Hi, I've been talking to two rental firms that hire out garden and site machines, and both want the same thing: a radio-controlled tracked brush mower, 550 mm cut, for overgrown banks where nobody should walk behind a machine. The people who hire it have never used one. They'll hit rocks, drive it into stumps, leave it out in the rain and bring it back caked in dust. It has to cut grass at 20 mm and rough stuff at 150 mm, set from the transmitter. On the flat I want at least 3.5 km/h. It should stay upright on a 45 degree bank whichever way it points.

It has to go through a 1,050 mm gate, stand in a 1,100 mm long space on their trailers and drive in under branches 650 mm up. Aim for 140 kg, because they winch it up ramps by hand. A hire day means six hours of cutting; short stops are fine, an hour's wait isn't. The operator may be 100 m away. If he presses stop, or the signal drops, everything must stop, the blade within 5 seconds. Stones have to stay under the machine as far as we can manage it.

We'd build 500 a year. You know the shop: sheet metal and welding, with a few lathes. We have no press tools for drawn panels, and I can give you two welders, so don't design something that's all seams. Show me how you'd lay it out, and tell me plainly where it falls short.

**Design reasoning**

## What the bank and the hirer ask for

I size everything for 160 kg, since the groups add up to that: frame and hood 38, tracks 18, beams and wheels 27, gearmotors 14, engine and generator 19, deck and blade 21, lift 10, electrics 13. The brief's 140 kg remains the target.

- **Climb at 45 degrees:** 160 × 9.81 × sin 45 = 1,110 N along the slope.
- **Drop onto one track, taken as twice the weight:** 160 × 9.81 × 2 = 3.1 kN.
- **Lift:** deck, engine, generator and blade, about 40 kg.
- **Sideways at 45 degrees:** the centre of gravity must lie lower than half the width over the tracks.

## Where the power comes from, and where the engine sits

| Choice | Taken | Alternative | Why it loses |
|---|---|---|---|
| Energy | Petrol engine with generator | Battery only | 6 h × 3.5 kW = 21 kWh; at 150 Wh/kg that is 140 kg of batteries, on board or carried up the bank to swap |
| Blade drive | Vertical-shaft engine on the deck, blade on its crankshaft | Engine fixed in the frame, belt to a spindle | The belt must follow at least 130 mm of height, and the spindle needs its own bearings |
| Track drive | Two electric gearmotors | Belts or shafts from the engine | The engine rises and falls with the deck; a cable loop follows easily |
| Sprockets | High, above the deck | At ground level | The 580 mm deck fills the 594 mm between the side plates, leaving no room for motors beside it; behind it they would hang in the brush |
| Deck lift | Four cranks, deck stays level | Hinge at one end | 130 mm over a 610 mm deck tilts the blade by 12 degrees |
| Track wheels | Fixed in a beam | Sprung | Springs let the cutting height change on a side slope |

The tracks stand outside the deck, so 190 mm on each side is driven over uncut. Passes must overlap.

## Tracks that climb and hold

The sprocket has ten teeth at 60 mm pitch, so its pitch radius is 95.5 mm. The climb needs 1,110 × 0.0955 = 106 N m, or 53 N m a side, before the tracks' own drag. Each 24 V, 800 W gearmotor gives 60 N m lasting and 120 N m at peak. At 111 rpm the track runs 111 × 0.6 m = 67 m/min, or 4.0 km/h. A spring-applied brake in each motor grips when power goes; its torque isn't specified yet and must exceed those 53 N m at the sprocket.

At peak, the 8 × 7 key carries 120 / 0.0125 = 9.6 kN on 24 × 3 mm of its side: 133 MPa, which a ductile iron hub bears.

Each wheel runs on two 6204 bearings. Even with the whole 3.1 kN drop on one wheel, they stay well under their static rating of about 6.5 kN each. An M12 bolt clamps both beam cheeks onto the wheel's sleeve and spacers. The end axles move in slots to tension the track.

The track centre lies 90 mm outside the side plate, so the drop puts 3.1 × 90 = 280 N m into the body. Four ribs a side carry it from the beam shelf up the side plate. A flat post at the front reaches up to the height of the side rail, which is welded to the plate's inner face.

## A deck that rises level and gives way

Links 190 mm long carry the deck from 10 to 180 mm cutting height. With the links level, the weight asks for 40 × 9.81 × 0.19 = 75 N m. One 1,500 N actuator has a 65 mm arm there and gives 98 N m. At the top it gives 84 N m against 72. Either actuator can therefore lift the bare weight alone; whether the 12 N m left covers friction and packed grass has to be tested, which matters because they have no position feedback and one will lead. Their self-locking screws hold the height.

Each rod's pin sits at the end of a curved slot. When the deck meets a hump at the lowest cut, it can ride up about 46 mm without pushing on the rods.

## Blade, stones and stopping

Governed to 2,800 rpm, the engine gives 3.5 kW, or 12 N m. The blade tips run at π × 0.55 × 2,800 / 60 = 81 m/s. Steel skirts and a rear wall reach 5 mm below the cutting edge. Two layers of slit rubber close the front. Two M6 bolts drive the blade and are meant to shear on a rock.

A V-belt turns the 2.2 kW generator at 2,800 × 112 / 71 = 4,400 rpm. On every stop the regulator shorts the generator, which brakes the blade through the belt. There is no clutch: the blade turns whenever the engine runs. A start button on the rear panel or a recoil starter would put the hirer's feet beside it, so the machine has neither: the engine starts only from the transmitter, with nobody near, and flat batteries must first be charged through the socket. The tracks must drive on the batteries alone through gates and onto trailers; how far they reach has to be tested.

Tracks and blade share one engine: at the full 1.7 kW of electrical load, less than 1.8 kW is left for the blade, and only a trial on an overgrown bank can show if that is enough. When its speed sags, the controller slows the tracks.

## Pieces for two welders and no press tools

| Pieces | Material | Process | What it asks of the shape |
|---|---|---|---|
| Side plates, ribs, cranks, lugs | S235, 3 to 6 mm | Laser, welded | Flat outlines; holes locate the front cranks on hub and bar |
| Track beams, deck, engine mount | S235, 3 and 4 mm | Laser, brake | Bends take the place of seams |
| Rear box, hood | DC01, 2 and 1.5 mm | Laser, brake; hood also rolled | Single curvature only |
| Rails and cross tubes | S235 tube | Sawn | Square ends |
| Wheels, sprockets | Ductile iron | Sand-cast, turned | 2 degree draft, stock on machined faces |
| Axle and pivot sleeves, pins, blade hub, pulleys | Free-cutting steel, C45 | Turned | Made from bar or billet |
| Blade | 42CrMo4, 4 mm | Laser, bent, hardened, ground | Balanced on its centre hole |
| Front guards | EPDM, 4 mm | Die-cut | Two alike, back to back |
| Electrics and battery trays | Galvanised DX51D | Laser; battery tray also bent | No paint needed |

At 500 a year, none of the sheet pieces needs a tool of its own except the guards, with their cutting die, and the rear panel, with a louvre tool for the turret punch.

Bought: engine, generator, gearmotors, tracks, actuators, bearings, bushes, belt, batteries, controllers, regulator, radio, lamps and switchgear.

## Leads to an engine that moves

Controllers, control board and batteries sit in the rear box. Leads leave through membrane grommets. The engine's three leads, clipped to the apron, and the generator's three make one slack loop to a clip on the engine mount. The stop button feeds every relay coil, so pressing it drops tracks, lift and ignition together. When the signal is lost, the receiver's fail-safe does the same through the controller, which needs a watchdog to drop the relays if it hangs.

## Building and servicing it

1. Weld and coat the frame; fit the electrics tray.
2. Fit wheels, gearmotors and sprockets, then the cranks.
3. Build the deck with engine, belt and blade; raise it in from below, bolt it to the cranks and pin in the actuators.
4. Lay on and tension the tracks.
5. Fit the batteries, rear panel and hood.

The belt is reached through a cover under the deck once blade and hub are off, the batteries behind eight screws and the engine's cylinder under the hood's ten. Tensioning a track means a spanner on four adjusters and two axle bolts.

## Verdict on each target

| Target | Verdict |
|---|---|
| 550 mm cut | Met as a nominal size: 549 over the blade's corners |
| 20 to 150 mm height | Met: 10 to 180, set by eye, since the lift has no position feedback |
| 1,050 mm gate | Met: 930 over the tracks |
| 1,100 mm trailer space | Met: 917 over lamps and stop button, 900 nominal |
| 650 mm branches | Met: under 570, over the motor leads, which need a guard against branches |
| 140 kg | Missed: about 160. For winching, the frame still needs an eye, and both motor brakes must be released by hand |
| 45 degrees, across and nose down | To be tested; estimated to stand 50. Across, the limit is a centre of gravity 465 mm up, and most of the mass lies lower. Grip is untested, and the engine's maker must confirm its oil and fuel supply at this angle |
| 45 degrees, nose up | Missed: estimated to tip at 42 to 48, so a tilt sensor ends the climb at 35. The rear idlers must move back, within the 183 mm that the trailer space leaves; how far has to be worked out from the centre of gravity at the highest cut, and longer tracks add weight |
| 3.5 km/h | Met on the flat: 4.0; slower when the engine sags |
| Six hours' cutting | To be tested, with refuelling; the 2.2 kW generator covers the 1.7 kW electrical load |
| Everything stops, the blade in 5 s | To be tested; the blade is estimated at 2 s. With the belt lost it has no brake: if it then runs on past 5 s, it needs one of its own |
| 100 m control | To be tested; the antenna stands outside on the roof |
| Stones kept in | To be tested, with the rubber front as the weak side. At a 150 mm cut, rubber and rear wall end 145 mm above the ground, so both need lower-hanging flaps |
| Rocks and stumps | To be tested: the shear bolts must go before the crankshaft |
| Rain and dust | To be tested; the filtered fan opening in the side and the rear panel's louvres are the weak points |
| 500 a year with two welders | Not costed in hours; the seams must be timed before release |

The model that follows doesn't have the longer tracks yet, and I wouldn't let it go out for hire without them. Can the rental firms' ramps and hand winches take 160 kg and a little more, or must I first take out over 20 kg, which the 38 kg of frame and hood can't give alone?

design.py (build123d, millimetres) builds the pieces and their assembly, and ends with product, the parts list, where each made piece names the folder of its shop programs. Its other words: bodies: what moves as one, the first standing still; joins: how the copies of a body hold; joints: a tree, each at 0 in the pose drawn; loops: pins that close a linkage; couples: gears, screws, belts and cables; rolls: how it runs on the floor; cables: drawn only; order: each copy with the way it comes from, and how far; show: about six seconds of the product at work; along: threaded on before the wire is fixed; yearly: how many are made in a year; spec: the ratings, loads, sizes and flows of such a product; drives: what moves each axis. Part 1 of 4:

FILE: design.py
"""Radio-controlled tracked brush mower, 550 mm cut. x forward, y to the left, z up; places across are distances from the middle."""

from itertools import pairwise
from math import acos, asin, atan2, cos, degrees, dist, pi, radians, sin, tan

from build123d import *


SIDES = RIGHT, LEFT = -1, 1
CLEAR = {3: 3.4, 4: 4.5, 5: 5.5, 6: 6.6, 8: 9, 10: 11, 12: 13}  # clearance holes by thread
SINK = (Align.CENTER, Align.CENTER, Align.MAX)
STAND = (Align.CENTER, Align.CENTER, Align.MIN)


def polar(centre, radius, angle):
    return centre[0] + radius * cos(radians(angle)), centre[1] + radius * sin(radians(angle))


# Stock
PLATE, HEAVY, MEDIUM, BOX_SHEET, SKIN, MESH_SHEET = 4, 6, 3, 2, 1.5, 0.8

# Body
HALF, TOP, NOSE, TAIL = 300, 555, 450, -458
INNER = HALF - MEDIUM
HOOD_BACK, HOOD_APEX, HOOD_CREASE = (68, 552), (268, 517), (NOSE, 430)
HOOD_RADIUS, HOOD_BEND, CHIN, HOOD_LIP, HOOD_PROUD = 1400, 2, 283, 16, 3
HOOD_SCREWS = [(90, 526), (240, 489), (382, 437), (432, 392), (432, 312)]
HOOD_PINS, HOOD_PIN = [(112, 517), (402, 424)], (6, 12)  # welded through the side plates and ground flush; the hood's ribs rest on them while its screws are out
RIB_WIDTH, HOOD_PLAY = 36, 0.4  # the hood's screws draw the side plates in by its play
HOOD_HALF = INNER - HOOD_PLAY
LEAD_CLIPS, LEAD_STUD_DOWN, LEAD_CLIP = (150, 345), 24, (5, 13, 5)  # on the hood ribs; clip: bore, rise, thread
SIDE_VENTS = [[(133, 227), (197, 117), (227, 117), (180, 227)], [(227, 207), (269, 117), (297, 117), (260, 207)], [(302, 188), (333, 117), (370, 117), (324, 188)]]
MIDDLE_VENTS = [(206, 234, 66), (277, 304, 59), (344, 371, 52)]  # from x, to x, half width
VENT_CORNER = 3
MESH_FROM, MESH_TO, MESH_HALF, MESH_HOLE, MESH_PITCH = 116, 386, 246, 4, 8
LAMP_Y, LAMP_Z, LAMP_HOLE, LAMP_SCREW_RADIUS, LAMP_SCREW_ANGLE = 159, 358, 70, 44, 30
SILL, SKIRT_FRONT, SKIRT_BACK, TAIL_BOTTOM = 262, 250, -320, 265
SKIRT_BOTTOM = 120  # a spanner reaches the inner adjusters under it
SLOPE, SLOPE_START = 40, -352
WINDOW = [(122, 328), (365, 338), (414, 380), (414, 410), (270, 463), (122, 505)]
ARCH = [(-45, 332), (76, 332), (76, 378), (20, 366)]
FAN, FAN_SIZE, FAN_DEPTH, FAN_HOLES, FAN_OPENING, GUARD_DEPTH = (-354, 468), 80, 25, 71.5, 76, 5
INNER_GUARD = 2
SOCKET, PANEL_HOLE = (-238, 470), 22.5
MAIN_SWITCH = (-385, 440)  # in the left side plate
CLIP, JUNCTION, JUNCTION_BOLTS = (-115, 485), (-52, 485), [(8, 12), (-8, -12)]
RAIL = 30
TUBE_WALL = 2
SIDE_RAIL, SIDE_RAIL_TOP, TUBE_VENT = (40, 20), 278, 4
CROSS_TUBES = [(385, SIDE_RAIL_TOP + RAIL / 2), (-283, 215)]
TUBE_DRAIN, DRAIN_HOLE = (375, 283), 5
APRON_BOTTOM, APRON_TOP = 235, 314
HARNESS_CLIP, LOOM_CLIP, APRON_CLIP, MOUNT_CLIP = (13, 21, 6), (20, 21, 6), (20, 285), (-154, -70)  # clips: bore, rise, thread

# Rear box and what it holds
BOX_FRONT, BOX_TOP, BOX_CORNER = -305, 553, -350
BOX_FLOOR, BOX_BACK, EAVE = 300, -430, 120  # the roof runs so far down the slope, and sheds water beyond the panel
FRAME_BOTTOM, HATCH_HALF, HATCH_TOP = 276, 270, 452
PANEL_HALF, PANEL_EDGE, PANEL_SCREW_YS, PANEL_SCREW_ZS, PANEL_SCREW_HOLE = 294, 10, (-283, -94, 94, 283), (289, 463), 8
GASKET_WIDTH, GASKET_FREE, GASKET = 16, 3, 2  # foam, squeezed by a third
LOUVRE, LOUVRE_COLUMNS, LOUVRE_ROWS = (70, 10, 5), (115, 205), range(315, 436, 20)
CONTROLS, CONTROL_Z = {"stop": -85, "meter": 25}, 434
ANTENNA_Y, ANTENNA_DOWN = 130, 76
GROMMETS, GROMMET_HOLE = {"right": (-256, 492), "left": (256, 492), "loom": (184, 366)}, 50
# Each lead has a hole of its own in its grommet: diameter, outward and up from the middle, and how steeply it rises toward the bay
SIDE_LEADS = {"motor": (13, -8, -2, 50), "harness": (9, 9, 2, 0)}
GROMMET_LEADS = {"right": SIDE_LEADS | {"charge plus": (3, 10, -9, 0), "charge minus": (3, 8, -14, 0)}, "left": SIDE_LEADS,
                 "loom": {"plus": (7, 0, 13, 0), "minus": (7, 11, 4, 0), "earth": (7, 7, -11, 0), "starter": (7, -7, -11, 0), "ignition": (3, 0, -1, 0), "run": (3, -11, 9, 0), "shunt": (3, -13, 1, 0)}}
TRAY_HALF, TRAY_BOTTOM, TRAY_TOP = 226, 402, 545
TRAY_SCREWS = [(0, 531), (-40, 413), (40, 413)]
BOARD, BOARD_CORNER, BOARD_THICK, BOARD_Z, BOARD_HOLES, STANDOFF = (136, 96), 3, 1.6, 472, (126, 86), 10
BOARD_SOCKETS = {"supply": (-47, -40), "engine": (-11, -40), "panel": (19, -40), "switchgear": (46, -40), "right harness": (60, 16), "left harness": (-60, 16),
                 "right driver": (46, 41), "fan": (30, 41), "tilt": (16, 41), "receiver": (-28, 41), "left driver": (-45, 41)}
DRIVER, DRIVER_Y, DRIVER_Z, DRIVER_STUDS = (116, 78, 32), 150, 455, 136
SMALL_Y, SMALL_Z, SMALL_STUDS = 140, 524, 76  # tilt sensor and receiver
FUSE_BLOCK, BLOCK_AT, BLOCK_SPAN = (34, 26, 20), (260, 398), 50
BATTERY, BATTERY_X, BATTERY_LIP, POST = (99, 151, 98), -362, 20, (-36, 58, 5)
STRAP_WIDTH, STRAP_END, STRAP_BOLT, PAD, PAD_FREE = 30, 184, 172, 5.5, 8  # foam takes up the batteries' scatter of 1
BATTERY_Y, STRAP_HALF = BATTERY[1] / 2, BATTERY[1] + PAD + SKIN
FLOOR_UNITS = {"main fuse": (-328, 245), "charge fuse": (-366, 245), "shunt": (-404, 245), "contactor": (-338, -243), "solenoid": (-394, -243)}
FLOOR_BOLTS, EAR = 70, 3
REGULATOR, REGULATOR_Z, REGULATOR_STUDS = (170, 76, 45), 366, 186  # in the open bay, on the box's front wall

# Tracks: 150 x 60 x 33 links
TRACK_Y, TRACK_WIDTH, TRACK_PITCH, LINKS = 390, 150, 60, 33
BAND, LUG_HEIGHT, CENTRE_RIB = 14, 16, (26, 10)  # the rib runs between the two rows of lugs: wide, high
LUG_EDGE, LUG_LENGTH = [(9, 25), (14, 25), (23, 14), (32, 14), (43, 30), (53, 30), (62, 19), (77, 19)], 46  # across, along
POCKET, FLANK_ANGLE, HORN, HORN_Y = (34, 20, 19), 20, (24, 12, 20), 30  # pocket between two cores, under the rib: long at the cords, wide, deep
WHEEL_RADIUS, WHEEL_WIDTH, WHEEL_EDGE = 62, 44, (2, 0.7)  # the edge's bevel: wide, deep
AXLE_Z = WHEEL_RADIUS + BAND + LUG_HEIGHT
FRONT_AXLE, MIDDLE_AXLE, REAR_AXLE = AXLES = 332, 23, -305
SPROCKET, TEETH, TOOTH_PHASE = (-228, 338), 10, 120
SPROCKET_ROOT = round(TEETH * TRACK_PITCH / (2 * pi) - BAND / 2, 1)
SPROCKET_WIDTH, SPROCKET_RIM, SPOKES, SPOKE_WIDTH = 16, 74, 5, 18
TOOTH = [(-4, 16.2), (BAND / 2, 16), (15, 13.4)]  # height over the root and half thickness, at the foot, the cords and the tip
SPROCKET_HUB, HUB_IN, HUB_OUT, DRAFT = 50, 28, 16, 2
SHAFT, KEY = 25, (8, 7, 4)  # DIN 6885 key 8 x 7, 4 deep in the shaft
BEARING, BEARING_PRESS = (20, 47, 14), 0.02  # 6204 in a seat N7
WHEEL_RIM, WHEEL_WEB, WHEEL_HUB, WHEEL_HUB_HALF, WHEEL_SHOULDER = 56, 6, 60, 28, 41
CIRCLIP_GROOVE, CIRCLIP_WIDTH, CIRCLIP_PLAY = 49.5, 1.85, 0.3  # DIN 472 for a bore of 47
SPACER, SPACER_LENGTH, SLEEVE_BORE, END_PLAY = 27, 15.8, 12.5, 0.6
BEAM_WIDTH, BEAM_TOP, BEAM_END, BEAM_WEB_SHORT, ROLLER_SLOT = 84, 130, 30, 80, (116, 50)
IDLER_CORNER = 8  # the web runs on beside each idler as two lips
FRONT_LIP_SHORT = 20  # the front lips end clear of the track's horns
AXLE_BOLT, SLOT_IN, SLOT_OUT = 12, 24, 6  # the bolt, class 8.8, is tightened to 80 N m
SLOT_WIDTH = CLEAR[AXLE_BOLT]
BEAM_SHELF, GUSSETS, FRONT_GUSSET, GUSSET_HEIGHT, GUSSET_TIP = (-222, 245, 62), (-110, 40), 235, 150, 10
FRONT_POST = (50, 10, 170)  # flat bar: wide, thick, high
REAR_GUSSET, REAR_GUSSET_SHOULDER = -214, 20  # under the sprocket
YOKE_REACH, YOKE_TAIL, YOKE_WIDTH, YOKE_HEIGHT = 30, 16, 32, 28
STUD_OFFSET, STUD_LENGTH, STUD_THREAD, LUG_REACH = 16, 125, 90, 112
MOTOR_OFFSET, MOTOR_TILT, MOTOR_RADIUS, MOTOR_END = 144, 9, 68, 80
MOTOR_PILOT, MOTOR_CIRCLE, MOTOR_FLANGE, MOTOR_PAD = 62, 110, 102, 190

# Deck lift
CUT_LOW, CUT_NOW, CUT_HIGH = 10, 160, 180
FRONT_PIVOT = (328, 306)
REAR_PIVOT, LINK, LINK_RISE = (60, 306), 190, 10
LEVER_ANGLE, TIE_LEVER, BAR_LEVER, BAR_ANGLE = 78, 100, 92, 48
ACTUATOR_LEVER, ROD_ANGLE, FLOAT, ROD_EYE = 72, 72, 16, 14  # the rod's pin lies at the end of a slot, so that the deck rides up over a hump
CRANK_Y, BUSH_FLANGE, EYE_RADIUS, SIDE_PLAY = 228, 2, 18, 1
LINK_Y = CRANK_Y - SIDE_PLAY - BUSH_FLANGE - HEAVY
LINK_BUSH, HUB_BUSH, BUSH_PRESS = (16, 20, 24), (20, 24, 28, 20, 2), 0.04  # bushes: bore, seat H7, flange, length, flange thickness; oversize of their outside
DOUBLER = (55, 21, 20)  # behind, ahead of and above its pivot
PIVOT_SEAT = INNER - HEAVY
HUB_DIAMETER, HUB_FROM, HUB_TO, SLEEVE_FLANGE, PIVOT_FLANGE, BAR, BAR_WALL = 35, 222, 285, 3, 32, 22, 2.5
ACTUATOR_Y, ACTUATOR_FOOT, ROD, ROD_LENGTH, TUBE_END, FORK_GAP, PIN = 266, (100, 306), 20, 150, 160, 21, 10
PIN_GROOVE, PIN_HEAD = 8, (16, 3)  # DIN 6799 clip 8
LEDGE_Z, LEDGE, LEDGE_TAB = SIDE_RAIL_TOP, (82, 146, 52), (120, 140)  # the tab is welded through the side plate
PIVOTS = [FRONT_PIVOT, REAR_PIVOT]
LINK_PINS = [polar(p, LINK, 180 - LINK_RISE) for p in PIVOTS]
TIE_PINS = [polar(p, TIE_LEVER, LEVER_ANGLE) for p in PIVOTS]
ROD_PIN = polar(FRONT_PIVOT, ACTUATOR_LEVER, ROD_ANGLE)
ACTUATOR_TILT = degrees(atan2(ROD_PIN[1] - ACTUATOR_FOOT[1], ROD_PIN[0] - ACTUATOR_FOOT[0]))
FORK_YS = [ACTUATOR_Y - FORK_GAP / 2 - HEAVY, ACTUATOR_Y + FORK_GAP / 2]
FORK_WIDTH = FORK_GAP + 2 * HEAVY

# Deck, engine and blade; x from the crankshaft
BLADE_X, DECK_TOP = 50, CUT_NOW + 58
DECK_FRONT, DECK_BACK, DECK_HALF, DECK_SKIRT, SKIRT_CORNER = 315, -295, 290, 63, 48
DECK_LIP, DECK_RELIEF, CORNER_GAP, LUG_FOOT = 32, 9, 0.5, 70
GUARD_HALF, GUARD_THICK, GUARD_BOLTS, GUARD_BOLT_DOWN, FLAP, STRIP_WIDTH = 286, 4, range(-265, 266, 53), 19, 95, 22
MOUNT_HEIGHT, MOUNT_X, MOUNT_HALF, MOUNT_RELIEF = 52, (-240, 125), 197, 12
ENGINE_Z = DECK_TOP + MOUNT_HEIGHT
ENGINE_CIRCLE, ENGINE_ANGLES, MOUNT_HOLE = 203, (90, 210, 330), 56
CRANK_SHOULDER, CRANK_LENGTH = 8, 80
BELT_CENTRES, BELT_ANGLE, GENERATOR_EARS, GENERATOR_SHAFT, GENERATOR_KEY, GENERATOR_SWING = 183.6, 145, 72, 15, (5, 5, 3), 13  # the swing moves the generator 16 in, to slip the belt on, and 16 out
GENERATOR = polar((0, 0), BELT_CENTRES, BELT_ANGLE)
GENERATOR_BOLTS = [polar(GENERATOR, GENERATOR_EARS, BELT_ANGLE + turn) for turn in (-90, 90)]
ENGINE_PULLEY, GENERATOR_PULLEY, PULLEY_WIDTH = 117.5, 76.5, 20  # datum diameters 112 and 71
BELT_WIDTH, BELT_HEIGHT, GROOVE_DEPTH, GROOVE_ANGLE = 12.7, 9, 14, 34  # groove ISO 4183 SPA
SWATH, BLADE_WIDTH, BLADE_DROP, BLADE_FLAT, BLADE_RAMP, BLADE_BEND = 550, 60, 14, 55, 20, 10
BLADE_HALF = round(((SWATH / 2) ** 2 - (BLADE_WIDTH / 2) ** 2) ** 0.5)
WING, WING_ROOT, WING_WIDTH, WING_ANGLE, WING_FILLET = (195, 265), 38, 20, 25, 4
EDGE_FROM, EDGE_ANGLE, EDGE_LAND = 140, 25, 0.5
BLADE_Z = CUT_NOW + BLADE_DROP + PLATE
BLADE_HUB, BLADE_FLANGE, BLADE_FLANGE_THICK, BLADE_BOLTS = 42, 78, 12, 29
INCH = 25.4
BLADE_THREAD, BLADE_PITCH, BLADE_BOLT_LENGTH, BLADE_HOLE, SHEAR_BOLT = 3 / 8 * INCH, INCH / 24, 1.5 * INCH, 9.8, 6  # 3/8-24 UNF in the crankshaft
PULLEY_Z = ENGINE_Z - CRANK_SHOULDER - PULLEY_WIDTH
CHAMFER = 0.8


# Lines and sketches that several pieces share

def inset(points, depth):
    """An open line of corners, moved to its right by depth."""
    ways = [(Vector(b) - Vector(a)).normalized() for a, b in pairwise(points)]
    rights = [Vector(way.Y, -way.X) for way in ways]
    return [Vector(p) + (a + b) * (depth / (1 + a.dot(b))) for p, a, b in zip(points, [rights[0], *rights], [*rights, rights[-1]])]


def folded(points, thickness, radius):
    """The section of a bent sheet that lies to the right of a line of corners; radius is inside, one for all bends or one for each."""
    near = [Vector(p) for p in points]
    far = inset(points, thickness)
    radii = radius if isinstance(radius, list) else [radius] * (len(near) - 2)
    outside = [(b - a).cross(c - b).Z < 0 for a, b, c in zip(near, near[1:], near[2:])]
    with BuildSketch() as section:
        with BuildLine():
            FilletPolyline(*near, radius=[r + thickness * out for r, out in zip(radii, outside)])
            FilletPolyline(*far, radius=[r + thickness * (not out) for r, out in zip(radii, outside)])
            Line(near[0], far[0])
            Line(near[-1], far[-1])
        make_face()
    return section.sketch


def loop(circles, grow=0):
    """The taut line round circles (x, y, radius), which are listed anticlockwise."""
    pairs = list(pairwise([*circles, circles[0]]))
    normals = [degrees(atan2(b[1] - a[1], b[0] - a[0]) - acos((a[2] - b[2]) / dist(a[:2], b[:2]))) for a, b in pairs]
    edges = []
    for k, (a, b) in enumerate(pairs):
        sweep_angle = (normals[k] - normals[k - 1]) % 360
        edges.append(Edge.make_three_point_arc(*(polar(a, a[2] + grow, normals[k - 1] + sweep_angle * share) for share in (0, 0.5, 1))))
        edges.append(Edge.make_line(polar(a, a[2] + grow, normals[k]), polar(b, b[2] + grow, normals[k])))
    return Wire(edges)


def rounded(points, radius):
    with BuildSketch() as shape:
        with BuildLine():
            FilletPolyline(*points, radius=radius, close=True)
        make_face()
    return shape.sketch


def turned(points):
    """The half section of a round piece about z, from (diameter, z) corners."""
    with BuildSketch(Plane.XZ) as section:
        with BuildLine():
            Polyline([(d / 2, z) for d, z in points], close=True)
        make_face()
    return section.sketch


def ring_outline(outside, bore, length, edge=CHAMFER):
    """A turned ring with its outer edges broken."""
    return [(bore, 0), (outside - 2 * edge, 0), (outside, edge), (outside, length - edge), (outside - 2 * edge, length), (bore, length)]


def keyway(shaft, key):
    """The DIN 6885 keyway of a hub, along +x."""
    with BuildSketch() as slot:
        Rectangle(keyway_reach(shaft, key), key[0], align=(Align.MIN, Align.CENTER))
    return slot.sketch


def keyway_reach(shaft, key):
    return shaft / 2 + key[1] - key[2] + 0.3


# Frame

def side_outline():
    tail_top = (TAIL, TOP - (SLOPE_START - TAIL) * tan(radians(SLOPE)))
    corners = [((SLOPE_START, TOP), 6), ((HOOD_BACK[0] - 4, TOP), 6), ((HOOD_APEX[0], HOOD_APEX[1] + HOOD_PROUD), HOOD_RADIUS), ((NOSE, HOOD_CREASE[1] + HOOD_PROUD), 5),
               ((NOSE, SILL + 4), 20), ((SKIRT_FRONT, SILL - 8), 30), ((SKIRT_FRONT, SKIRT_BOTTOM), 8), ((SKIRT_BACK + 60, SKIRT_BOTTOM), 20),
               ((SKIRT_BACK, 170), 20), ((SKIRT_BACK, TAIL_BOTTOM), 20), ((TAIL, TAIL_BOTTOM), 15), (tail_top, 8)]
    return rounded([point for point, _ in corners], [radius for _, radius in corners])


MOTOR_BOLTS = [polar(SPROCKET, MOTOR_CIRCLE / 2, 45 + 90 * k - MOTOR_TILT) for k in range(4)]
FAN_SCREWS = [(FAN[0] + dx * FAN_HOLES / 2, FAN[1] + dz * FAN_HOLES / 2) for dx in (-1, 1) for dz in (-1, 1)]
JUNCTION_SCREWS = [(JUNCTION[0] + dx, JUNCTION[1] + dz) for dx, dz in JUNCTION_BOLTS]


def side_plate(side):
    with BuildPart() as plate:
        with BuildSketch():
            add(side_outline())
            add(rounded(WINDOW, [10, 40, 20, 10, 600, 8]), mode=Mode.SUBTRACT)
            add(rounded(ARCH, [4, 8, 8, 120]), mode=Mode.SUBTRACT)
            with Locations(*HOOD_SCREWS, *JUNCTION_SCREWS, CLIP):
                Circle(CLEAR[6] / 2, mode=Mode.SUBTRACT)
            with Locations(*PIVOTS):
                Circle(SLEEVE_BORE / 2, mode=Mode.SUBTRACT)
            with Locations(*HOOD_PINS):
                Circle(HOOD_PIN[0] / 2 + 0.1, mode=Mode.SUBTRACT)
            with Locations(TUBE_DRAIN):
                Circle(DRAIN_HOLE / 2, mode=Mode.SUBTRACT)
            with Locations(SPROCKET):
                Circle(MOTOR_PILOT / 2 + 0.25, mode=Mode.SUBTRACT)
            with Locations(*MOTOR_BOLTS):
                Circle(CLEAR[10] / 2, mode=Mode.SUBTRACT)
            with Locations((sum(LEDGE_TAB) / 2, LEDGE_Z + PLATE / 2)):
                Rectangle(LEDGE_TAB[1] - LEDGE_TAB[0] + 0.4, PLATE + 0.4, mode=Mode.SUBTRACT)
            if side == RIGHT:
                with Locations(FAN):
                    Circle(FAN_OPENING / 2, mode=Mode.SUBTRACT)
                with Locations(*FAN_SCREWS):
                    Circle(CLEAR[4] / 2, mode=Mode.SUBTRACT)
            with Locations(SOCKET if side == RIGHT else MAIN_SWITCH):
                Circle(PANEL_HOLE / 2, mode=Mode.SUBTRACT)
        extrude(amount=MEDIUM)
    return plate.part


def make_right_side_plate():
    return side_plate(RIGHT)


def make_left_side_plate():
    return side_plate(LEFT)


def make_motor_pad():
    """It spreads the track's pull on the overhung sprocket into the side plate."""
    with BuildPart() as pad:
        with BuildSketch():
            Circle(MOTOR_PAD / 2)
            Circle(MOTOR_PILOT / 2 + 0.5, mode=Mode.SUBTRACT)
            with PolarLocations(MOTOR_CIRCLE / 2, 4, 45):
                Circle(CLEAR[10] / 2, mode=Mode.SUBTRACT)
        extrude(amount=PLATE)
    return pad.part


def make_pivot_doubler():
    """Welded to the side plate and the side rail, it takes the overhung crank's moment."""
    back, front, above = DOUBLER
    foot = SIDE_RAIL_TOP - FRONT_PIVOT[1]
    with BuildPart() as doubler:
        with BuildSketch():
            add(rounded([(-back, foot), (front, foot), (front, above), (-front, above), (-back, foot + 12)], [1, 1, 8, 8, 8]))
            Circle(SLEEVE_BORE / 2, mode=Mode.SUBTRACT)
        extrude(amount=HEAVY)
    return doubler.part


def box_tube(width, height, length):
    with BuildPart() as tube:
        with BuildSketch():
            RectangleRounded(width, height, 2 * TUBE_WALL)
            RectangleRounded(width - 2 * TUBE_WALL, height - 2 * TUBE_WALL, TUBE_WALL, mode=Mode.SUBTRACT)
        extrude(amount=length)
    return tube.part


APRON_FACE = BOX_FRONT + BOX_SHEET
RAIL_LENGTH, SIDE_RAIL_LENGTH = HOOD_BACK[0] - 2 - BOX_FRONT, CROSS_TUBES[0][0] + RAIL / 2 - APRON_FACE


def make_top_rail():
    return box_tube(RAIL, RAIL, RAIL_LENGTH)


def make_side_rail():
    """It takes the track beam's moment from the gussets to the cross members, and carries the actuator's ledge."""
    return box_tube(*SIDE_RAIL, SIDE_RAIL_LENGTH)


def make_cross_tube():
    with BuildPart() as tube:
        add(box_tube(RAIL, RAIL, 2 * INNER))
        with Locations(Plane((0, RAIL / 2, INNER), z_dir=(0, 1, 0))):
            Hole(TUBE_VENT / 2, depth=2 * TUBE_WALL)  # vent for welding, and drain
    return tube.part


def make_apron():
    with BuildPart() as apron:
        with BuildSketch():
            with Locations((0, (APRON_TOP + APRON_BOTTOM) / 2)):
                RectangleRounded(2 * INNER, APRON_TOP - APRON_BOTTOM, 2)
            with Locations(APRON_CLIP):
                Circle(CLEAR[6] / 2, mode=Mode.SUBTRACT)
        extrude(amount=BOX_SHEET)
    return apron.part


def down_slope(way):
    """The point of the box's sloping roof, so far from the box's top corner."""
    return polar((BOX_CORNER, BOX_TOP), way, 180 + SLOPE)


def on_slope(y, way):
    x, z = down_slope(way)
    return Plane((x, y, z), x_dir=(0, -1, 0), z_dir=(-sin(radians(SLOPE)), 0, cos(radians(SLOPE)))).location


def rearward(x, y, z):
    """A place that faces the rear, with its y upward."""
    return Plane((x, y, z), x_dir=(0, -1, 0), z_dir=(-1, 0, 0)).location


CLINCH_HOLE, STUD_HOLE, STANDOFF_HOLE = 8.7, 5, 4.2  # self-clinching nut M6, stud M5 and stand-off M3
FLOOR_TOP = BOX_FLOOR + BOX_SHEET
BLOCK_BOLTS = [(BLOCK_AT[0] + way * BLOCK_SPAN / 2, BLOCK_AT[1]) for way in SIDES]
FLOOR_HOLES = [(x, y + way * FLOOR_BOLTS / 2) for x, y in FLOOR_UNITS.values() for way in SIDES] + [(BATTERY_X, side * STRAP_BOLT) for side in SIDES]
WALL_STUDS = [(way * REGULATOR_STUDS / 2, REGULATOR_Z) for way in SIDES]
PANEL_SCREWS = [(y, z) for z in PANEL_SCREW_ZS for y in PANEL_SCREW_YS]


def make_rear_box():
    corners = [down_slope(EAVE), (BOX_CORNER, BOX_TOP), (BOX_FRONT, BOX_TOP), (BOX_FRONT, BOX_FLOOR), (BOX_BACK + BOX_SHEET, BOX_FLOOR)]
    with BuildPart() as box:
        extrude(Plane.XZ * folded(corners, BOX_SHEET, BOX_SHEET), amount=INNER, both=True)
        with Locations(on_slope(ANTENNA_Y, ANTENNA_DOWN)):
            Hole(PANEL_HOLE / 2, depth=PLATE)
        for places, hole in ((GROMMETS.values(), GROMMET_HOLE), (TRAY_SCREWS + BLOCK_BOLTS, CLEAR[6]), (WALL_STUDS, STUD_HOLE)):
            with Locations(*(rearward(BOX_FRONT - BOX_SHEET, y, z) for y, z in places)):
                Hole(hole / 2, depth=PLATE)
        with Locations(*((x, y, FLOOR_TOP) for x, y in FLOOR_HOLES)):
            Hole(CLEAR[6] / 2, depth=PLATE)
    return box.part


def make_panel_frame():
    """Seam-welded to the roof, the floor and the side plates, it gives the panel's gasket one flat seat."""
    top = BOX_TOP - (BOX_CORNER - BOX_BACK) * tan(radians(SLOPE)) - BOX_SHEET / cos(radians(SLOPE))
    with BuildPart() as frame:
        with BuildSketch():
            with Locations((0, (top + FRAME_BOTTOM) / 2)):
                Rectangle(2 * INNER, top - FRAME_BOTTOM)
            with Locations((0, (HATCH_TOP + FLOOR_TOP) / 2)):
                RectangleRounded(2 * HATCH_HALF, HATCH_TOP - FLOOR_TOP, 4, mode=Mode.SUBTRACT)
            with Locations(*PANEL_SCREWS):
                Circle(CLINCH_HOLE / 2, mode=Mode.SUBTRACT)
        extrude(amount=BOX_SHEET)
    return frame.part


PANEL_BACK, PANEL_FACE = BOX_BACK - GASKET, BOX_BACK - GASKET - SKIN
PANEL_MIDDLE, PANEL_SPAN = sum(PANEL_SCREW_ZS) / 2, PANEL_SCREW_ZS[1] - PANEL_SCREW_ZS[0]


def louvre():
    """The hood of one louvre, open downward."""
    length, width, height = LOUVRE
    with BuildPart() as hood:
        with BuildSketch(Plane.YZ):
            Polygon((-width / 2, 0), (width / 2, 0), (-width / 2, height), align=None)
        extrude(amount=length / 2, both=True)
        with BuildSketch(Plane.XZ):
            Polygon((-length / 2, 0), (length / 2, 0), (length / 2 - height, height), (height - length / 2, height), align=None)
        extrude(amount=width, both=True, mode=Mode.INTERSECT)
    return hood.part


def make_rear_panel():
    with BuildPart() as panel:
        with BuildSketch():
            with Locations((0, PANEL_MIDDLE)):
                Rectangle(2 * PANEL_HALF, PANEL_SPAN + 2 * PANEL_EDGE)
            with Locations(*PANEL_SCREWS):
                Circle(PANEL_SCREW_HOLE / 2, mode=Mode.SUBTRACT)
            with Locations(*((-y, CONTROL_Z) for y in CONTROLS.values())):
                Circle(PANEL_HOLE / 2, mode=Mode.SUBTRACT)
        extrude(amount=SKIN)
        for face, mode in ((SKIN, Mode.ADD), (0, Mode.SUBTRACT)):
            with Locations(*((-y, z, face) for y in LOUVRE_COLUMNS for z in LOUVRE_ROWS)):
                add(louvre(), mode=mode)
    return panel.part


TRAY_STUDS = [(side * y + way * span / 2, z) for y, z, span in ((DRIVER_Y, DRIVER_Z, DRIVER_STUDS), (SMALL_Y, SMALL_Z, SMALL_STUDS)) for side in SIDES for way in SIDES]
BOARD_POSTS = [(dy * BOARD_HOLES[0] / 2, BOARD_Z + dz * BOARD_HOLES[1] / 2) for dy in (-1, 0, 1) for dz in SIDES]


def make_electrics_tray():
    with BuildPart() as tray:
        with BuildSketch():
            with Locations((0, (TRAY_TOP + TRAY_BOTTOM) / 2)):
                RectangleRounded(2 * TRAY_HALF, TRAY_TOP - TRAY_BOTTOM, 8)
            for places, hole in ((TRAY_SCREWS, CLINCH_HOLE), (TRAY_STUDS, STUD_HOLE), (BOARD_POSTS, STANDOFF_HOLE)):
                with Locations(*places):
                    Circle(hole / 2, mode=Mode.SUBTRACT)
        extrude(amount=SKIN)
    return tray.part


def make_battery_tray():
    front, back = BATTERY[0] / 2 + SKIN, -BATTERY[0] / 2 - PAD - SKIN
    with BuildPart() as tray:
        extrude(Plane.XZ * folded([(front, BATTERY_LIP), (front, 0), (back, 0), (back, BATTERY_LIP)], SKIN, HOOD_BEND), amount=STRAP_END, both=True)
        with Locations(*((0, side * STRAP_BOLT, SKIN) for side in SIDES)):
            Hole(CLEAR[6] / 2, depth=PLATE)
    return tray.part


def make_battery_strap():
    top = BATTERY[2] + PAD + SKIN
    corners = [(-STRAP_END, SKIN), (-STRAP_HALF, SKIN), (-STRAP_HALF, top), (STRAP_HALF, top), (STRAP_HALF, SKIN), (STRAP_END, SKIN)]
    with BuildPart() as strap:
        extrude(Plane.YZ * folded(corners, SKIN, HOOD_BEND), amount=STRAP_WIDTH / 2, both=True)
        with Locations(*((0, side * STRAP_BOLT, SKIN) for side in SIDES)):
            Hole(CLEAR[6] / 2, depth=PLATE)
    return strap.part


def make_control_board():
    with BuildPart() as board:
        with BuildSketch():
            RectangleRounded(*BOARD, BOARD_CORNER)
            with GridLocations(BOARD_HOLES[0] / 2, BOARD_HOLES[1], 3, 2):
                Circle(1.6, mode=Mode.SUBTRACT)
        extrude(amount=BOARD_THICK)
    return board.part


# Hood

HOOD_LINE = [(HOOD_BACK[0], HOOD_BACK[1] - HOOD_LIP), HOOD_BACK, HOOD_APEX, HOOD_CREASE, (NOSE, CHIN), (NOSE - HOOD_LIP, CHIN)]
HOOD_FALLS = [degrees(atan2(a[1] - b[1], b[0] - a[0])) for a, b in pairwise(HOOD_LINE[1:4])]
HOOD_CENTRE = polar(HOOD_APEX, HOOD_RADIUS / cos(radians(HOOD_FALLS[1] - HOOD_FALLS[0]) / 2), -90 - sum(HOOD_FALLS) / 2)
VENTS = [[(x, side * y) for x, y in vent[::side]] for vent in SIDE_VENTS for side in SIDES] + [[(a, -half), (b, -half), (b, half), (a, half)] for a, b, half in MIDDLE_VENTS]
LAMP_SCREWS = [polar((side * LAMP_Y, LAMP_Z), LAMP_SCREW_RADIUS, LAMP_SCREW_ANGLE + turn) for side in SIDES for turn in (0, 180)]


def hood_way(x):
    """The way along the hood's curve, from its crown to x."""
    return HOOD_RADIUS * asin((x - HOOD_CENTRE[0]) / HOOD_RADIUS)


def on_hood(way, y=0):
    """The plane that touches the hood there, its x pointing down the slope."""
    fall = way / HOOD_RADIUS
    x, z = polar(HOOD_CENTRE, HOOD_RADIUS, 90 - degrees(fall))
    return Plane((x, y, z), x_dir=(cos(fall), 0, -sin(fall)), z_dir=(sin(fall), 0, cos(fall)))


def forward(x, y, z):
    """A place that faces the front, with its y upward."""
    return Plane((x, y, z), x_dir=(0, 1, 0), z_dir=(1, 0, 0)).location


def make_hood():
    with BuildPart() as hood:
        extrude(Plane.XZ * folded(HOOD_LINE, SKIN, [HOOD_BEND, HOOD_RADIUS - SKIN, HOOD_BEND, HOOD_BEND]), amount=HOOD_HALF, both=True)
        for vent in VENTS:
            middle = sum(hood_way(x) for x, _ in vent) / len(vent)
            extrude(on_hood(middle) * rounded([(hood_way(x) - middle, y) for x, y in vent], VENT_CORNER), amount=8, both=True, mode=Mode.SUBTRACT)
        with Locations(*(forward(NOSE, side * LAMP_Y, LAMP_Z) for side in SIDES)):
            Hole(LAMP_HOLE / 2, depth=PLATE)
        with Locations(*(forward(NOSE, y, z) for y, z in LAMP_SCREWS)):
            Hole(CLEAR[4] / 2, depth=PLATE)
    return hood.part


def mesh_holes():
    """Way and y of each hole: the mesh is pierced behind the vents only."""
    vents = [[(hood_way(x), y) for x, y in vent] for vent in VENTS]
    across = MESH_HALF // MESH_PITCH
    grid = [(way, k * MESH_PITCH) for way in range(round(hood_way(MESH_FROM)), round(hood_way(MESH_TO)), MESH_PITCH) for k in range(-across, across + 1)]

    def within(p, vent):
        return all((b[0] - a[0]) * (p[1] - a[1]) - (b[1] - a[1]) * (p[0] - a[0]) > -dist(a, b) for a, b in pairwise([*vent, vent[0]]))

    return [p for p in grid if any(within(p, vent) for vent in vents)]


def make_vent_mesh():
    radius = HOOD_RADIUS - SKIN
    angles = [90 - degrees(hood_way(x) / HOOD_RADIUS) for x in (MESH_FROM, MESH_TO)]
    with BuildPart() as mesh:
        with BuildSketch(Plane.XZ):
            with BuildLine():
                arcs = [CenterArc(HOOD_CENTRE, r, angles[1], angles[0] - angles[1]) for r in (radius, radius - MESH_SHEET)]
                Line(arcs[0] @ 0, arcs[1] @ 0)
                Line(arcs[0] @ 1, arcs[1] @ 1)
            make_face()
        extrude(amount=MESH_HALF, both=True)
        with Locations(*(on_hood(way, y) for way, y in mesh_holes())):
            Box(MESH_HOLE, MESH_HOLE, 2 * PLATE, mode=Mode.SUBTRACT)
    return mesh.part


LEAD_FALLS = [degrees(hood_way(x) / HOOD_RADIUS) for x in LEAD_CLIPS]
LEAD_STUDS = [polar(HOOD_CENTRE, HOOD_RADIUS - LEAD_STUD_DOWN, 90 - fall) for fall in LEAD_FALLS]


def make_hood_rib():
    line = [polar(HOOD_BACK, 6, -HOOD_FALLS[0]), HOOD_APEX, HOOD_CREASE, (NOSE, CHIN + 8)]
    outer, inner = inset(line, SKIN), inset(line, RIB_WIDTH)
    with BuildPart() as rib:
        with BuildSketch():
            add(rounded([*outer, *inner[::-1]], [2, HOOD_RADIUS - SKIN, 8, 2, 6, 10, 1000, 6]))
            with Locations(*HOOD_SCREWS):
                Circle(CLINCH_HOLE / 2, mode=Mode.SUBTRACT)
            with Locations(*LEAD_STUDS):
                Circle(STUD_HOLE / 2, mode=Mode.SUBTRACT)
            for x, z in HOOD_PINS:
                add(Face(loop([(x, z - 0.2, HOOD_PIN[0] / 2 + 0.2), (x, z - 20, HOOD_PIN[0])])), mode=Mode.SUBTRACT)
        extrude(amount=MEDIUM)
    return rib.part


# Undercarriage

WEB_ENDS = (REAR_AXLE + BEAM_WEB_SHORT, FRONT_AXLE - BEAM_WEB_SHORT)
LIP_ENDS = (REAR_AXLE, FRONT_AXLE - FRONT_LIP_SHORT)
END_AXLES = [(FRONT_AXLE, -1), (REAR_AXLE, 1)]  # x, and the way to the middle


def make_track_beam():
    """Each axle's bolt clamps both cheeks onto the wheel's spacers; at the ends it is slackened while the adjusters move it along its slots."""
    top, half = BEAM_TOP - AXLE_Z, BEAM_WIDTH / 2
    with BuildPart() as beam:
        extrude(Plane.YZ.offset(LIP_ENDS[0]) * folded([(-half, -BEAM_END), (-half, top), (half, top), (half, -BEAM_END)], PLATE, PLATE), amount=LIP_ENDS[1] - LIP_ENDS[0], dir=(1, 0, 0))
        for face in (half, PLATE - half):
            with BuildSketch(Plane.XZ.offset(-face)):
                with Locations(((FRONT_AXLE + REAR_AXLE) / 2, 0)):
                    SlotCenterToCenter(FRONT_AXLE - REAR_AXLE + SLOT_OUT, 2 * BEAM_END)
            extrude(amount=PLATE)
        with BuildSketch(Plane.XZ):
            with Locations(*((x + way * (SLOT_IN - SLOT_OUT) / 2, 0) for x, way in END_AXLES)):
                SlotCenterToCenter(SLOT_IN + SLOT_OUT, SLOT_WIDTH)
            with Locations((MIDDLE_AXLE, 0)):
                Circle(SLEEVE_BORE / 2)
        extrude(amount=BEAM_WIDTH, both=True, mode=Mode.SUBTRACT)
        with BuildSketch(Plane.XY.offset(top)):
            with Locations((MIDDLE_AXLE, 0)):
                RectangleRounded(*ROLLER_SLOT, 6)
            with Locations((FRONT_AXLE, 0), (REAR_AXLE, 0)):
                RectangleRounded(2 * BEAM_WEB_SHORT, ROLLER_SLOT[1], IDLER_CORNER)
        extrude(amount=-PLATE, mode=Mode.SUBTRACT)
    return beam.part


def make_beam_shelf():
    with BuildPart() as shelf:
        with BuildSketch():
            RectangleRounded(BEAM_SHELF[1] - BEAM_SHELF[0], BEAM_SHELF[2], 2)
        extrude(amount=PLATE)
    return shelf.part


def gusset(shoulder, height):
    """A rib from the beam shelf up the side plate; it is down to its narrow tip at the height of its shoulder."""
    foot = BEAM_SHELF[2] - 6
    with BuildPart() as rib:
        with BuildSketch():
            Polygon((0, 6), (6, 0), (foot, 0), (foot, 8), (GUSSET_TIP, shoulder), (GUSSET_TIP, height), (0, height + 8), align=None)
        extrude(amount=PLATE)
    return rib.part


def make_gusset():
    return gusset(GUSSET_HEIGHT - 8, GUSSET_HEIGHT)


def make_front_gusset():
    return gusset(50, FRONT_POST[2])


def make_rear_gusset():
    """It carries the rear idler's moment from the end of the beam shelf up to the motor pad, and is stepped over the pad's rim."""
    foot, rim = BEAM_SHELF[2] - 6, SPROCKET[1] - MOTOR_PAD / 2 - SHELF_TOP
    with BuildPart() as rib:
        with BuildSketch():
            Polygon((0, 6), (6, 0), (foot, 0), (foot, 8), (REAR_GUSSET_SHOULDER, GUSSET_HEIGHT - 8), (PLATE, GUSSET_HEIGHT + 8), (PLATE, rim), (0, rim), align=None)
        extrude(amount=PLATE)
    return rib.part


def make_front_post():
    """It carries the front idler's moment past the track, from the beam shelf up to the side rail."""
    with BuildPart() as post:
        with BuildSketch():
            Rectangle(*FRONT_POST[:2])
        extrude(amount=FRONT_POST[2])
    return post.part


def make_adjuster_lug():
    with BuildPart() as lug:
        with BuildSketch():
            add(rounded([(-YOKE_WIDTH / 2, 0), (YOKE_WIDTH / 2, 0), (YOKE_WIDTH / 2, 2 * STUD_OFFSET - 1), (-YOKE_WIDTH / 2, 2 * STUD_OFFSET - 1)], [1, 1, 8, 8]))
            with Locations((0, STUD_OFFSET)):
                Circle(CLEAR[10] / 2, mode=Mode.SUBTRACT)
        extrude(amount=HEAVY)
    return lug.part


def make_adjuster_yoke():
    with BuildPart() as yoke:
        extrude(Plane.XZ * folded([(YOKE_REACH, YOKE_HEIGHT), (YOKE_REACH, 0), (-YOKE_TAIL, 0)], PLATE, PLATE), amount=YOKE_WIDTH / 2, both=True)
        Hole(SLEEVE_BORE / 2, depth=HEAVY)
    return yoke.part


def make_adjuster_stud():
    with BuildPart() as stud:
        revolve(turned([(0, 0), (10, 0), (10, STUD_LENGTH - 1), (8, STUD_LENGTH), (0, STUD_LENGTH)]))  # M10 at the far end
    return stud.part


BEARING_REACH = SPACER_LENGTH / 2 + BEARING[2]
CIRCLIP_AT = BEARING_REACH + CIRCLIP_PLAY
AXLE_LENGTH = BEAM_WIDTH - 2 * PLATE - END_PLAY


def wheel_body(rim=0, face=0):
    """The wheel's half section without its bore; rim and face are machining stock."""
    lean = tan(radians(DRAFT))
    hub, side, web = WHEEL_HUB / 2, WHEEL_WIDTH / 2, WHEEL_WEB / 2
    upper = [(0, WHEEL_HUB_HALF + face), (hub, WHEEL_HUB_HALF + face), (hub + (WHEEL_HUB_HALF + face - web) * lean, web), (WHEEL_RIM - 1, web), (WHEEL_RIM, side)]
    upper += [(WHEEL_RADIUS + rim, side)] if rim else [(WHEEL_RADIUS - WHEEL_EDGE[1], side), (WHEEL_RADIUS, side - WHEEL_EDGE[0])]
    crown = [(WHEEL_RADIUS + rim + side * lean, 0)] if rim else []
    with BuildSketch(Plane.XZ) as section:
        Polygon(*[(r, -z) for r, z in upper], *crown, *upper[::-1], align=None)
        fillet(section.vertices().filter_by(lambda corner: abs(abs(corner.Y) - web) < 0.01), 4)
    return section.sketch


def wheel_bore():
    seat, mouth = BEARING[1] - BEARING_PRESS, WHEEL_HUB_HALF
    return [(WHEEL_SHOULDER, -mouth), (WHEEL_SHOULDER, -BEARING_REACH), (seat, -BEARING_REACH), (seat, CIRCLIP_AT), (CIRCLIP_GROOVE, CIRCLIP_AT),
            (CIRCLIP_GROOVE, CIRCLIP_AT + CIRCLIP_WIDTH), (seat, CIRCLIP_AT + CIRCLIP_WIDTH), (seat, mouth - CHAMFER), (seat + 2 * CHAMFER, mouth)]


def make_track_wheel():
    with BuildPart() as wheel:
        revolve(wheel_body())
        revolve(turned([(0, -WHEEL_HUB_HALF), *wheel_bore(), (0, WHEEL_HUB_HALF)]), mode=Mode.SUBTRACT)
    return wheel.part


def make_axle_sleeve():
    with BuildPart() as sleeve:
        revolve(turned(ring_outline(BEARING[0], SLEEVE_BORE, AXLE_LENGTH)))
    return sleeve.part


SPACER_BORE = BEARING[0] + 0.5


def make_axle_spacer():
    with BuildPart() as spacer:
        revolve(turned(ring_outline(SPACER, SPACER_BORE, SPACER_LENGTH, 0.5)))
    return spacer.part


BEARING_SPACER = BEARING[1] - 0.2


def make_bearing_spacer():
    """The second bearing's outer ring is pressed home on it, so that the balls take no press force."""
    with BuildPart() as spacer:
        revolve(turned(ring_outline(BEARING_SPACER, WHEEL_SHOULDER, SPACER_LENGTH, 0.5)))
    return spacer.part


def sprocket_casting(face=0):
    """The sprocket without its bore; face is machining stock on the ends of the hub."""
    lean, hub, web = tan(radians(DRAFT)), SPROCKET_HUB / 2, SPROCKET_WIDTH / 2
    with BuildSketch() as windows:
        Circle(SPROCKET_RIM)
        Circle(hub + 8, mode=Mode.SUBTRACT)
        with PolarLocations(0, SPOKES):
            Rectangle(SPROCKET_ROOT, SPOKE_WIDTH, align=(Align.MIN, Align.CENTER), mode=Mode.SUBTRACT)
        fillet(windows.vertices(), 7)
    with BuildSketch() as tooth:
        with BuildLine():
            flanks = [ThreePointArc(*((height, side * half) for height, half in TOOTH)) for side in SIDES]
            for end in (0, 1):
                Line(flanks[0] @ end, flanks[1] @ end)
        make_face()
    with BuildSketch() as disc:
        Circle(SPROCKET_ROOT)
        with PolarLocations(SPROCKET_ROOT, TEETH):
            add(tooth.sketch)
    with BuildPart() as casting:
        extrude(disc.sketch, amount=web, taper=DRAFT)
        extrude(windows.sketch, amount=web, taper=-DRAFT, mode=Mode.SUBTRACT)
        mirror(about=Plane.XY)
        with BuildSketch(Plane.XZ) as boss:
            Polygon((0, -HUB_IN - face), (hub - (HUB_IN + face - web) * lean, -HUB_IN - face), (hub, -web), (hub + 6, -web), (hub + 6, web), (hub, web),
                    (hub - (HUB_OUT + face - web) * lean, HUB_OUT + face), (0, HUB_OUT + face), align=None)
            fillet(boss.vertices().filter_by(lambda corner: abs(corner.X - hub) < 0.01), 4)
        revolve()
    return casting.part


def hub_bore(bore, low, high):
    return [(0, low), (bore + 2 * CHAMFER, low), (bore, low + CHAMFER), (bore, high - CHAMFER), (bore + 2 * CHAMFER, high), (0, high)]


def make_sprocket():
    with BuildPart() as sprocket:
        add(sprocket_casting())
        revolve(turned(hub_bore(SHAFT, -HUB_IN, HUB_OUT)), mode=Mode.SUBTRACT)
        extrude(keyway(SHAFT, KEY), amount=HUB_IN, both=True, mode=Mode.SUBTRACT)
    return sprocket.part

def make_track():
    wheels = [(REAR_AXLE, AXLE_Z, WHEEL_RADIUS), (FRONT_AXLE, AXLE_Z, WHEEL_RADIUS), (*SPROCKET, SPROCKET_ROOT)]
    cords, half = loop(wheels, BAND / 2), TRACK_WIDTH / 2
    first = cords.param_at_point(polar(SPROCKET, SPROCKET_ROOT + BAND / 2, TOOTH_PHASE))

    def link(number):
        share = (first + number / LINKS) % 1
        way = cords.tangent_at(share)
        return Plane(cords.position_at(share), x_dir=way, z_dir=(way.Y, -way.X, 0))

    with BuildPart() as lug:
        with BuildSketch():
            Polygon(*[(-along, y) for y, along in LUG_EDGE[::-1]], *[(LUG_LENGTH - along, y) for y, along in LUG_EDGE], align=None)
        extrude(amount=BAND / 2 + LUG_HEIGHT + 1, taper=7)
    with BuildPart() as horn:
        with BuildSketch(Plane.XZ):
            Polygon((-HORN[0] / 2, -2), (-4, -BAND / 2 - HORN[2]), (4, -BAND / 2 - HORN[2]), (HORN[0] / 2, -2), align=None)
        extrude(amount=HORN[1] / 2, both=True)
    with BuildPart() as pocket:  # the sprocket's teeth bear on its walls; soil has room over their tips and escapes at their sides
        long, wide, deep = POCKET
        wall = [(long / 2 - z * tan(radians(FLANK_ANGLE)), z) for z in (-BAND, deep - BAND / 2)]
        with BuildSketch(Plane.XZ):
            Polygon(*wall, *[(-x, z) for x, z in wall[::-1]], align=None)
        extrude(amount=wide / 2, both=True)
    with BuildPart() as track:
        with Locations(*(link(k + 0.25) for k in range(LINKS))):
            add(lug.part)
        with Locations(*(link(k + 0.75) for k in range(LINKS))):
            add(lug.part.mirror(Plane.XZ))
        extrude(Face(loop(wheels, BAND + LUG_HEIGHT)), amount=half, both=True, mode=Mode.INTERSECT)
        for width, thickness in ((TRACK_WIDTH, BAND), (CENTRE_RIB[0], BAND + CENTRE_RIB[1])):
            with BuildSketch():
                add(Face(loop(wheels, thickness)))
                add(Face(loop(wheels)), mode=Mode.SUBTRACT)
            extrude(amount=width / 2, both=True)
        with Locations(*(link(k + 0.5).location * Pos(0, side * HORN_Y) for k in range(LINKS) for side in SIDES)):
            add(horn.part)
        with Locations(*(link(k) for k in range(LINKS))):
            add(pocket.part, mode=Mode.SUBTRACT)
    return track.part


# Deck lift

ORIGIN = (0, 0)
LINK_END, TIE_END, BAR_END = polar(ORIGIN, LINK, 180 - LINK_RISE), polar(ORIGIN, TIE_LEVER, LEVER_ANGLE), polar(ORIGIN, BAR_LEVER, BAR_ANGLE)
WELD_PLAY, PIN_PLAY, LINK_HOLE = 0.4, 0.3, 10.5
HUB_EYE, BAR_EYE = (*ORIGIN, HUB_DIAMETER / 2 + 8), (*BAR_END, BAR / 2 + 7)


def crank_plate(with_bar):
    with BuildPart() as plate:
        with BuildSketch():
            add(Face(loop([HUB_EYE, (*LINK_END, EYE_RADIUS - 2)])))
            add(Face(loop([HUB_EYE, *[BAR_EYE] * with_bar, (*TIE_END, EYE_RADIUS - 2)], -1)))
            Circle((HUB_DIAMETER + WELD_PLAY) / 2, mode=Mode.SUBTRACT)
            with Locations(LINK_END, TIE_END):
                Circle(LINK_HOLE / 2, mode=Mode.SUBTRACT)
            if with_bar:
                with Locations(BAR_END):
                    Circle((BAR + WELD_PLAY) / 2, mode=Mode.SUBTRACT)
        extrude(amount=HEAVY)
    return plate.part


def make_front_crank():
    return crank_plate(True)


def make_rear_crank():
    return crank_plate(False)


def make_lever_cheek():
    with BuildPart() as cheek:
        with BuildSketch():
            add(Face(loop([HUB_EYE, BAR_EYE, (*polar(ORIGIN, ACTUATOR_LEVER, ROD_ANGLE + FLOAT), ROD_EYE)])))
            for place, hole in ((ORIGIN, HUB_DIAMETER + WELD_PLAY), (BAR_END, BAR + WELD_PLAY)):
                with Locations(place):
                    Circle(hole / 2, mode=Mode.SUBTRACT)
            SlotArc(CenterArc(ORIGIN, ACTUATOR_LEVER, ROD_ANGLE, FLOAT, mode=Mode.PRIVATE), PIN + PIN_PLAY, mode=Mode.SUBTRACT)
        extrude(amount=HEAVY)
    return cheek.part


HUB_LENGTH = HUB_TO - HUB_FROM
BAR_HALF = FORK_YS[1] + HEAVY


def make_crank_hub():
    with BuildPart() as hub:
        revolve(turned(ring_outline(HUB_DIAMETER, 0, HUB_LENGTH, 0.5)))
        revolve(turned(hub_bore(HUB_BUSH[1], 0, HUB_LENGTH)), mode=Mode.SUBTRACT)
    return hub.part


def make_cross_bar():
    with BuildPart() as bar:
        with BuildSketch():
            Circle(BAR / 2)
            Circle(BAR / 2 - BAR_WALL, mode=Mode.SUBTRACT)
        extrude(amount=2 * BAR_HALF)
    return bar.part


RUNNING_PLAY = 0.08
PIVOT_LENGTH = SLEEVE_FLANGE + 2 * HUB_BUSH[4] + HUB_LENGTH + 2 * SIDE_PLAY
LINK_SLEEVE_LENGTH = SLEEVE_FLANGE + HEAVY + BUSH_FLANGE + 2 * SIDE_PLAY


def sleeve_outline(size, flange, bore, length):
    """A flanged sleeve that a bolt clamps and a bush of that size runs on."""
    journal = size - RUNNING_PLAY
    return [(bore, 0), (flange, 0), (flange, SLEEVE_FLANGE), (journal, SLEEVE_FLANGE), (journal, length - 0.5), (journal - 1, length), (bore, length)]


PIVOT_SLEEVE, LINK_SLEEVE = sleeve_outline(HUB_BUSH[0], PIVOT_FLANGE, SLEEVE_BORE, PIVOT_LENGTH), sleeve_outline(LINK_BUSH[0], LINK_BUSH[2], LINK_HOLE, LINK_SLEEVE_LENGTH)


def make_pivot_sleeve():
    with BuildPart() as sleeve:
        revolve(turned(PIVOT_SLEEVE))
    return sleeve.part


def make_link_sleeve():
    with BuildPart() as sleeve:
        revolve(turned(LINK_SLEEVE))
    return sleeve.part


def make_tie_rod():
    length = dist(*PIVOTS)
    with BuildPart() as rod:
        with BuildSketch():
            Rectangle(length, 20, align=(Align.MIN, Align.CENTER))
            with Locations(ORIGIN, (length, 0)):
                Circle(EYE_RADIUS)
                Circle(LINK_BUSH[1] / 2, mode=Mode.SUBTRACT)
        extrude(amount=HEAVY)
    return rod.part


PIN_GRIP, PIN_GROOVE_WIDTH, PIN_TIP = FORK_WIDTH + 0.4, 1.1, 2.5


def pin_outline():
    shank, end = PIN - RUNNING_PLAY, PIN_GRIP + PIN_GROOVE_WIDTH + PIN_TIP
    return [(0, -PIN_HEAD[1]), (PIN_HEAD[0], -PIN_HEAD[1]), (PIN_HEAD[0], 0), (shank, 0), (shank, PIN_GRIP), (PIN_GROOVE, PIN_GRIP), (PIN_GROOVE, PIN_GRIP + PIN_GROOVE_WIDTH),
            (shank, PIN_GRIP + PIN_GROOVE_WIDTH), (shank, end - CHAMFER), (shank - 2 * CHAMFER, end), (0, end)]


def make_actuator_pin():
    with BuildPart() as pin:
        revolve(turned(pin_outline()))
    return pin.part


def make_actuator_ledge():
    back, front, width = LEDGE
    with BuildPart() as ledge:
        with BuildSketch():
            Polygon((back, 0), (LEDGE_TAB[0], 0), (LEDGE_TAB[0], -MEDIUM), (LEDGE_TAB[1], -MEDIUM), (LEDGE_TAB[1], 0), (front, 0), (front, 10), (front - 24, width), (back, width), align=None)
        extrude(amount=PLATE, dir=(0, 0, 1))
    return ledge.part


def standing_eye(foot, height, radius, hole):
    """A plate that stands on its foot, with an eye at the origin."""
    with BuildPart() as eye:
        with BuildSketch():
            add(Face(loop([(0, 0, radius), (2 - foot / 2, 2 - height, 2), (foot / 2 - 2, 2 - height, 2)])))
            Circle(hole / 2, mode=Mode.SUBTRACT)
        extrude(amount=HEAVY)
    return eye.part


def make_actuator_ear():
    return standing_eye(32, ACTUATOR_FOOT[1] - LEDGE_Z - PLATE, 13, PIN + PIN_PLAY)


def make_deck_lug():
    return standing_eye(LUG_FOOT, LINK_PINS[0][1] - DECK_TOP, EYE_RADIUS, LINK_BUSH[1])


# Deck and blade

ENGINE_BOLTS = [polar(ORIGIN, ENGINE_CIRCLE / 2, angle) for angle in ENGINE_ANGLES]
# Pulleys, belt and engine bolts are fitted through this opening in the deck
OPENING = [(*ENGINE_BOLTS[0], 22), (*GENERATOR, 60), (*ENGINE_BOLTS[1], 22), (*ENGINE_BOLTS[2], 22)]
COVER_LAP, COVER_SCREW_OUT, COVER_HOLE = 26, 14, BLADE_HUB + 4
COVER_SCREWS = [polar(OPENING[k], OPENING[k][2] + COVER_SCREW_OUT, angle) for k, angle in ((0, 45), (1, 100), (1, 185), (2, 235), (3, 290))]


def make_deck():
    """The rear wall and the skirts reach below the blade, and their two corners are seam-welded."""
    back, front, rear_half = DECK_BACK + DECK_RELIEF, DECK_FRONT - DECK_RELIEF, DECK_HALF - MEDIUM - CORNER_GAP
    with BuildPart() as deck:
        extrude(Plane.YZ.offset(back) * folded([(-DECK_HALF, -DECK_SKIRT), (-DECK_HALF, 0), (DECK_HALF, 0), (DECK_HALF, -DECK_SKIRT)], MEDIUM, MEDIUM), amount=front - back, dir=(1, 0, 0))
        fillet(deck.edges().filter_by(Axis.Y).group_by(Axis.Z)[0].group_by(Axis.X)[-1], SKIRT_CORNER)
        extrude(Plane.XZ * folded([(DECK_BACK, -DECK_SKIRT), (DECK_BACK, 0), (DECK_FRONT, 0), (DECK_FRONT, -DECK_LIP)], MEDIUM, MEDIUM), amount=DECK_HALF - DECK_RELIEF, both=True)
        with BuildSketch(Plane.XY.offset(-DECK_SKIRT)):
            with Locations((DECK_BACK + MEDIUM / 2, 0)):
                Rectangle(MEDIUM, 2 * rear_half)
            with Locations(*((DECK_BACK + DECK_RELIEF, side * (DECK_HALF - MEDIUM / 2)) for side in SIDES)):
                Rectangle(2 * DECK_RELIEF, MEDIUM)
        extrude(amount=DECK_SKIRT - DECK_RELIEF)
        with BuildSketch():
            add(Face(loop(OPENING)))
            with Locations(*COVER_SCREWS):
                Circle(CLINCH_HOLE / 2)
        extrude(amount=-MEDIUM, mode=Mode.SUBTRACT)
        with Locations(*(forward(DECK_FRONT, y, -GUARD_BOLT_DOWN) for y in GUARD_BOLTS)):
            Hole(CLEAR[6] / 2, depth=HEAVY)
    return deck.part


def make_belt_cover():
    with BuildPart() as cover:
        with BuildSketch():
            add(Face(loop(OPENING, COVER_LAP)))
            Circle(COVER_HOLE / 2, mode=Mode.SUBTRACT)
            with Locations(*COVER_SCREWS):
                Circle(CLEAR[6] / 2, mode=Mode.SUBTRACT)
        extrude(amount=SKIN)
    return cover.part


def make_engine_mount():
    """A pan that is welded to the deck by all four walls: as a closed box it keeps the engine's rocking well above the governed 47 Hz."""
    back, front = MOUNT_X
    with BuildPart() as mount:
        extrude(Plane.XZ * folded([(back, 0), (back, MOUNT_HEIGHT), (front, MOUNT_HEIGHT), (front, 0)], PLATE, PLATE), amount=MOUNT_HALF - MOUNT_RELIEF, both=True)
        extrude(Plane.YZ.offset((back + front) / 2) * folded([(-MOUNT_HALF, 0), (-MOUNT_HALF, MOUNT_HEIGHT), (MOUNT_HALF, MOUNT_HEIGHT), (MOUNT_HALF, 0)], PLATE, PLATE),
                amount=(front - back) / 2 - MOUNT_RELIEF, both=True)
        with BuildSketch():
            Circle(MOUNT_HOLE / 2)
            with Locations(*ENGINE_BOLTS):
                Circle(CLEAR[10] / 2)
            with Locations(MOUNT_CLIP):
                Circle(CLINCH_HOLE / 2)
            with Locations(GENERATOR_BOLTS[0]):
                Rectangle(CLEAR[8], CLEAR[8], rotation=BELT_ANGLE)  # for the neck of a carriage bolt
            for radius, width in ((GENERATOR_EARS, MOUNT_HOLE - 10), (2 * GENERATOR_EARS, CLEAR[8])):
                SlotArc(CenterArc(GENERATOR_BOLTS[0], radius, BELT_ANGLE + 90 - GENERATOR_SWING, 2 * GENERATOR_SWING, mode=Mode.PRIVATE), width)
        extrude(amount=MOUNT_HEIGHT, mode=Mode.SUBTRACT)
    return mount.part


GUARD_TOP, GUARD_BOTTOM = GUARD_BOLT_DOWN - MEDIUM, GUARD_BOLT_DOWN - DECK_SKIRT
# Two guards lie back to back, so that each covers the other's slits
GUARD_SLITS, SLIT, GUARD_CORNER = [(k + 0.25) * FLAP for k in range(-2, 3)], (GUARD_THICK, 30), 2


def make_guard():
    with BuildPart() as guard:
        with BuildSketch():
            with Locations((0, (GUARD_TOP + GUARD_BOTTOM) / 2)):
                RectangleRounded(2 * GUARD_HALF, GUARD_TOP - GUARD_BOTTOM, GUARD_CORNER)
            with Locations(*((y, GUARD_BOTTOM) for y in GUARD_SLITS)):
                SlotOverall(2 * SLIT[1], SLIT[0], rotation=90, mode=Mode.SUBTRACT)
            with Locations(*((y, 0) for y in GUARD_BOLTS)):
                Circle(CLEAR[6] / 2, mode=Mode.SUBTRACT)
        extrude(amount=GUARD_THICK)
    return guard.part


def make_guard_strip():
    with BuildPart() as strip:
        with BuildSketch():
            RectangleRounded(2 * (DECK_HALF - DECK_RELIEF), STRIP_WIDTH, 3)
            with Locations(*((y, 0) for y in GUARD_BOLTS)):
                Circle(CLEAR[6] / 2, mode=Mode.SUBTRACT)
        extrude(amount=MEDIUM)
    return strip.part
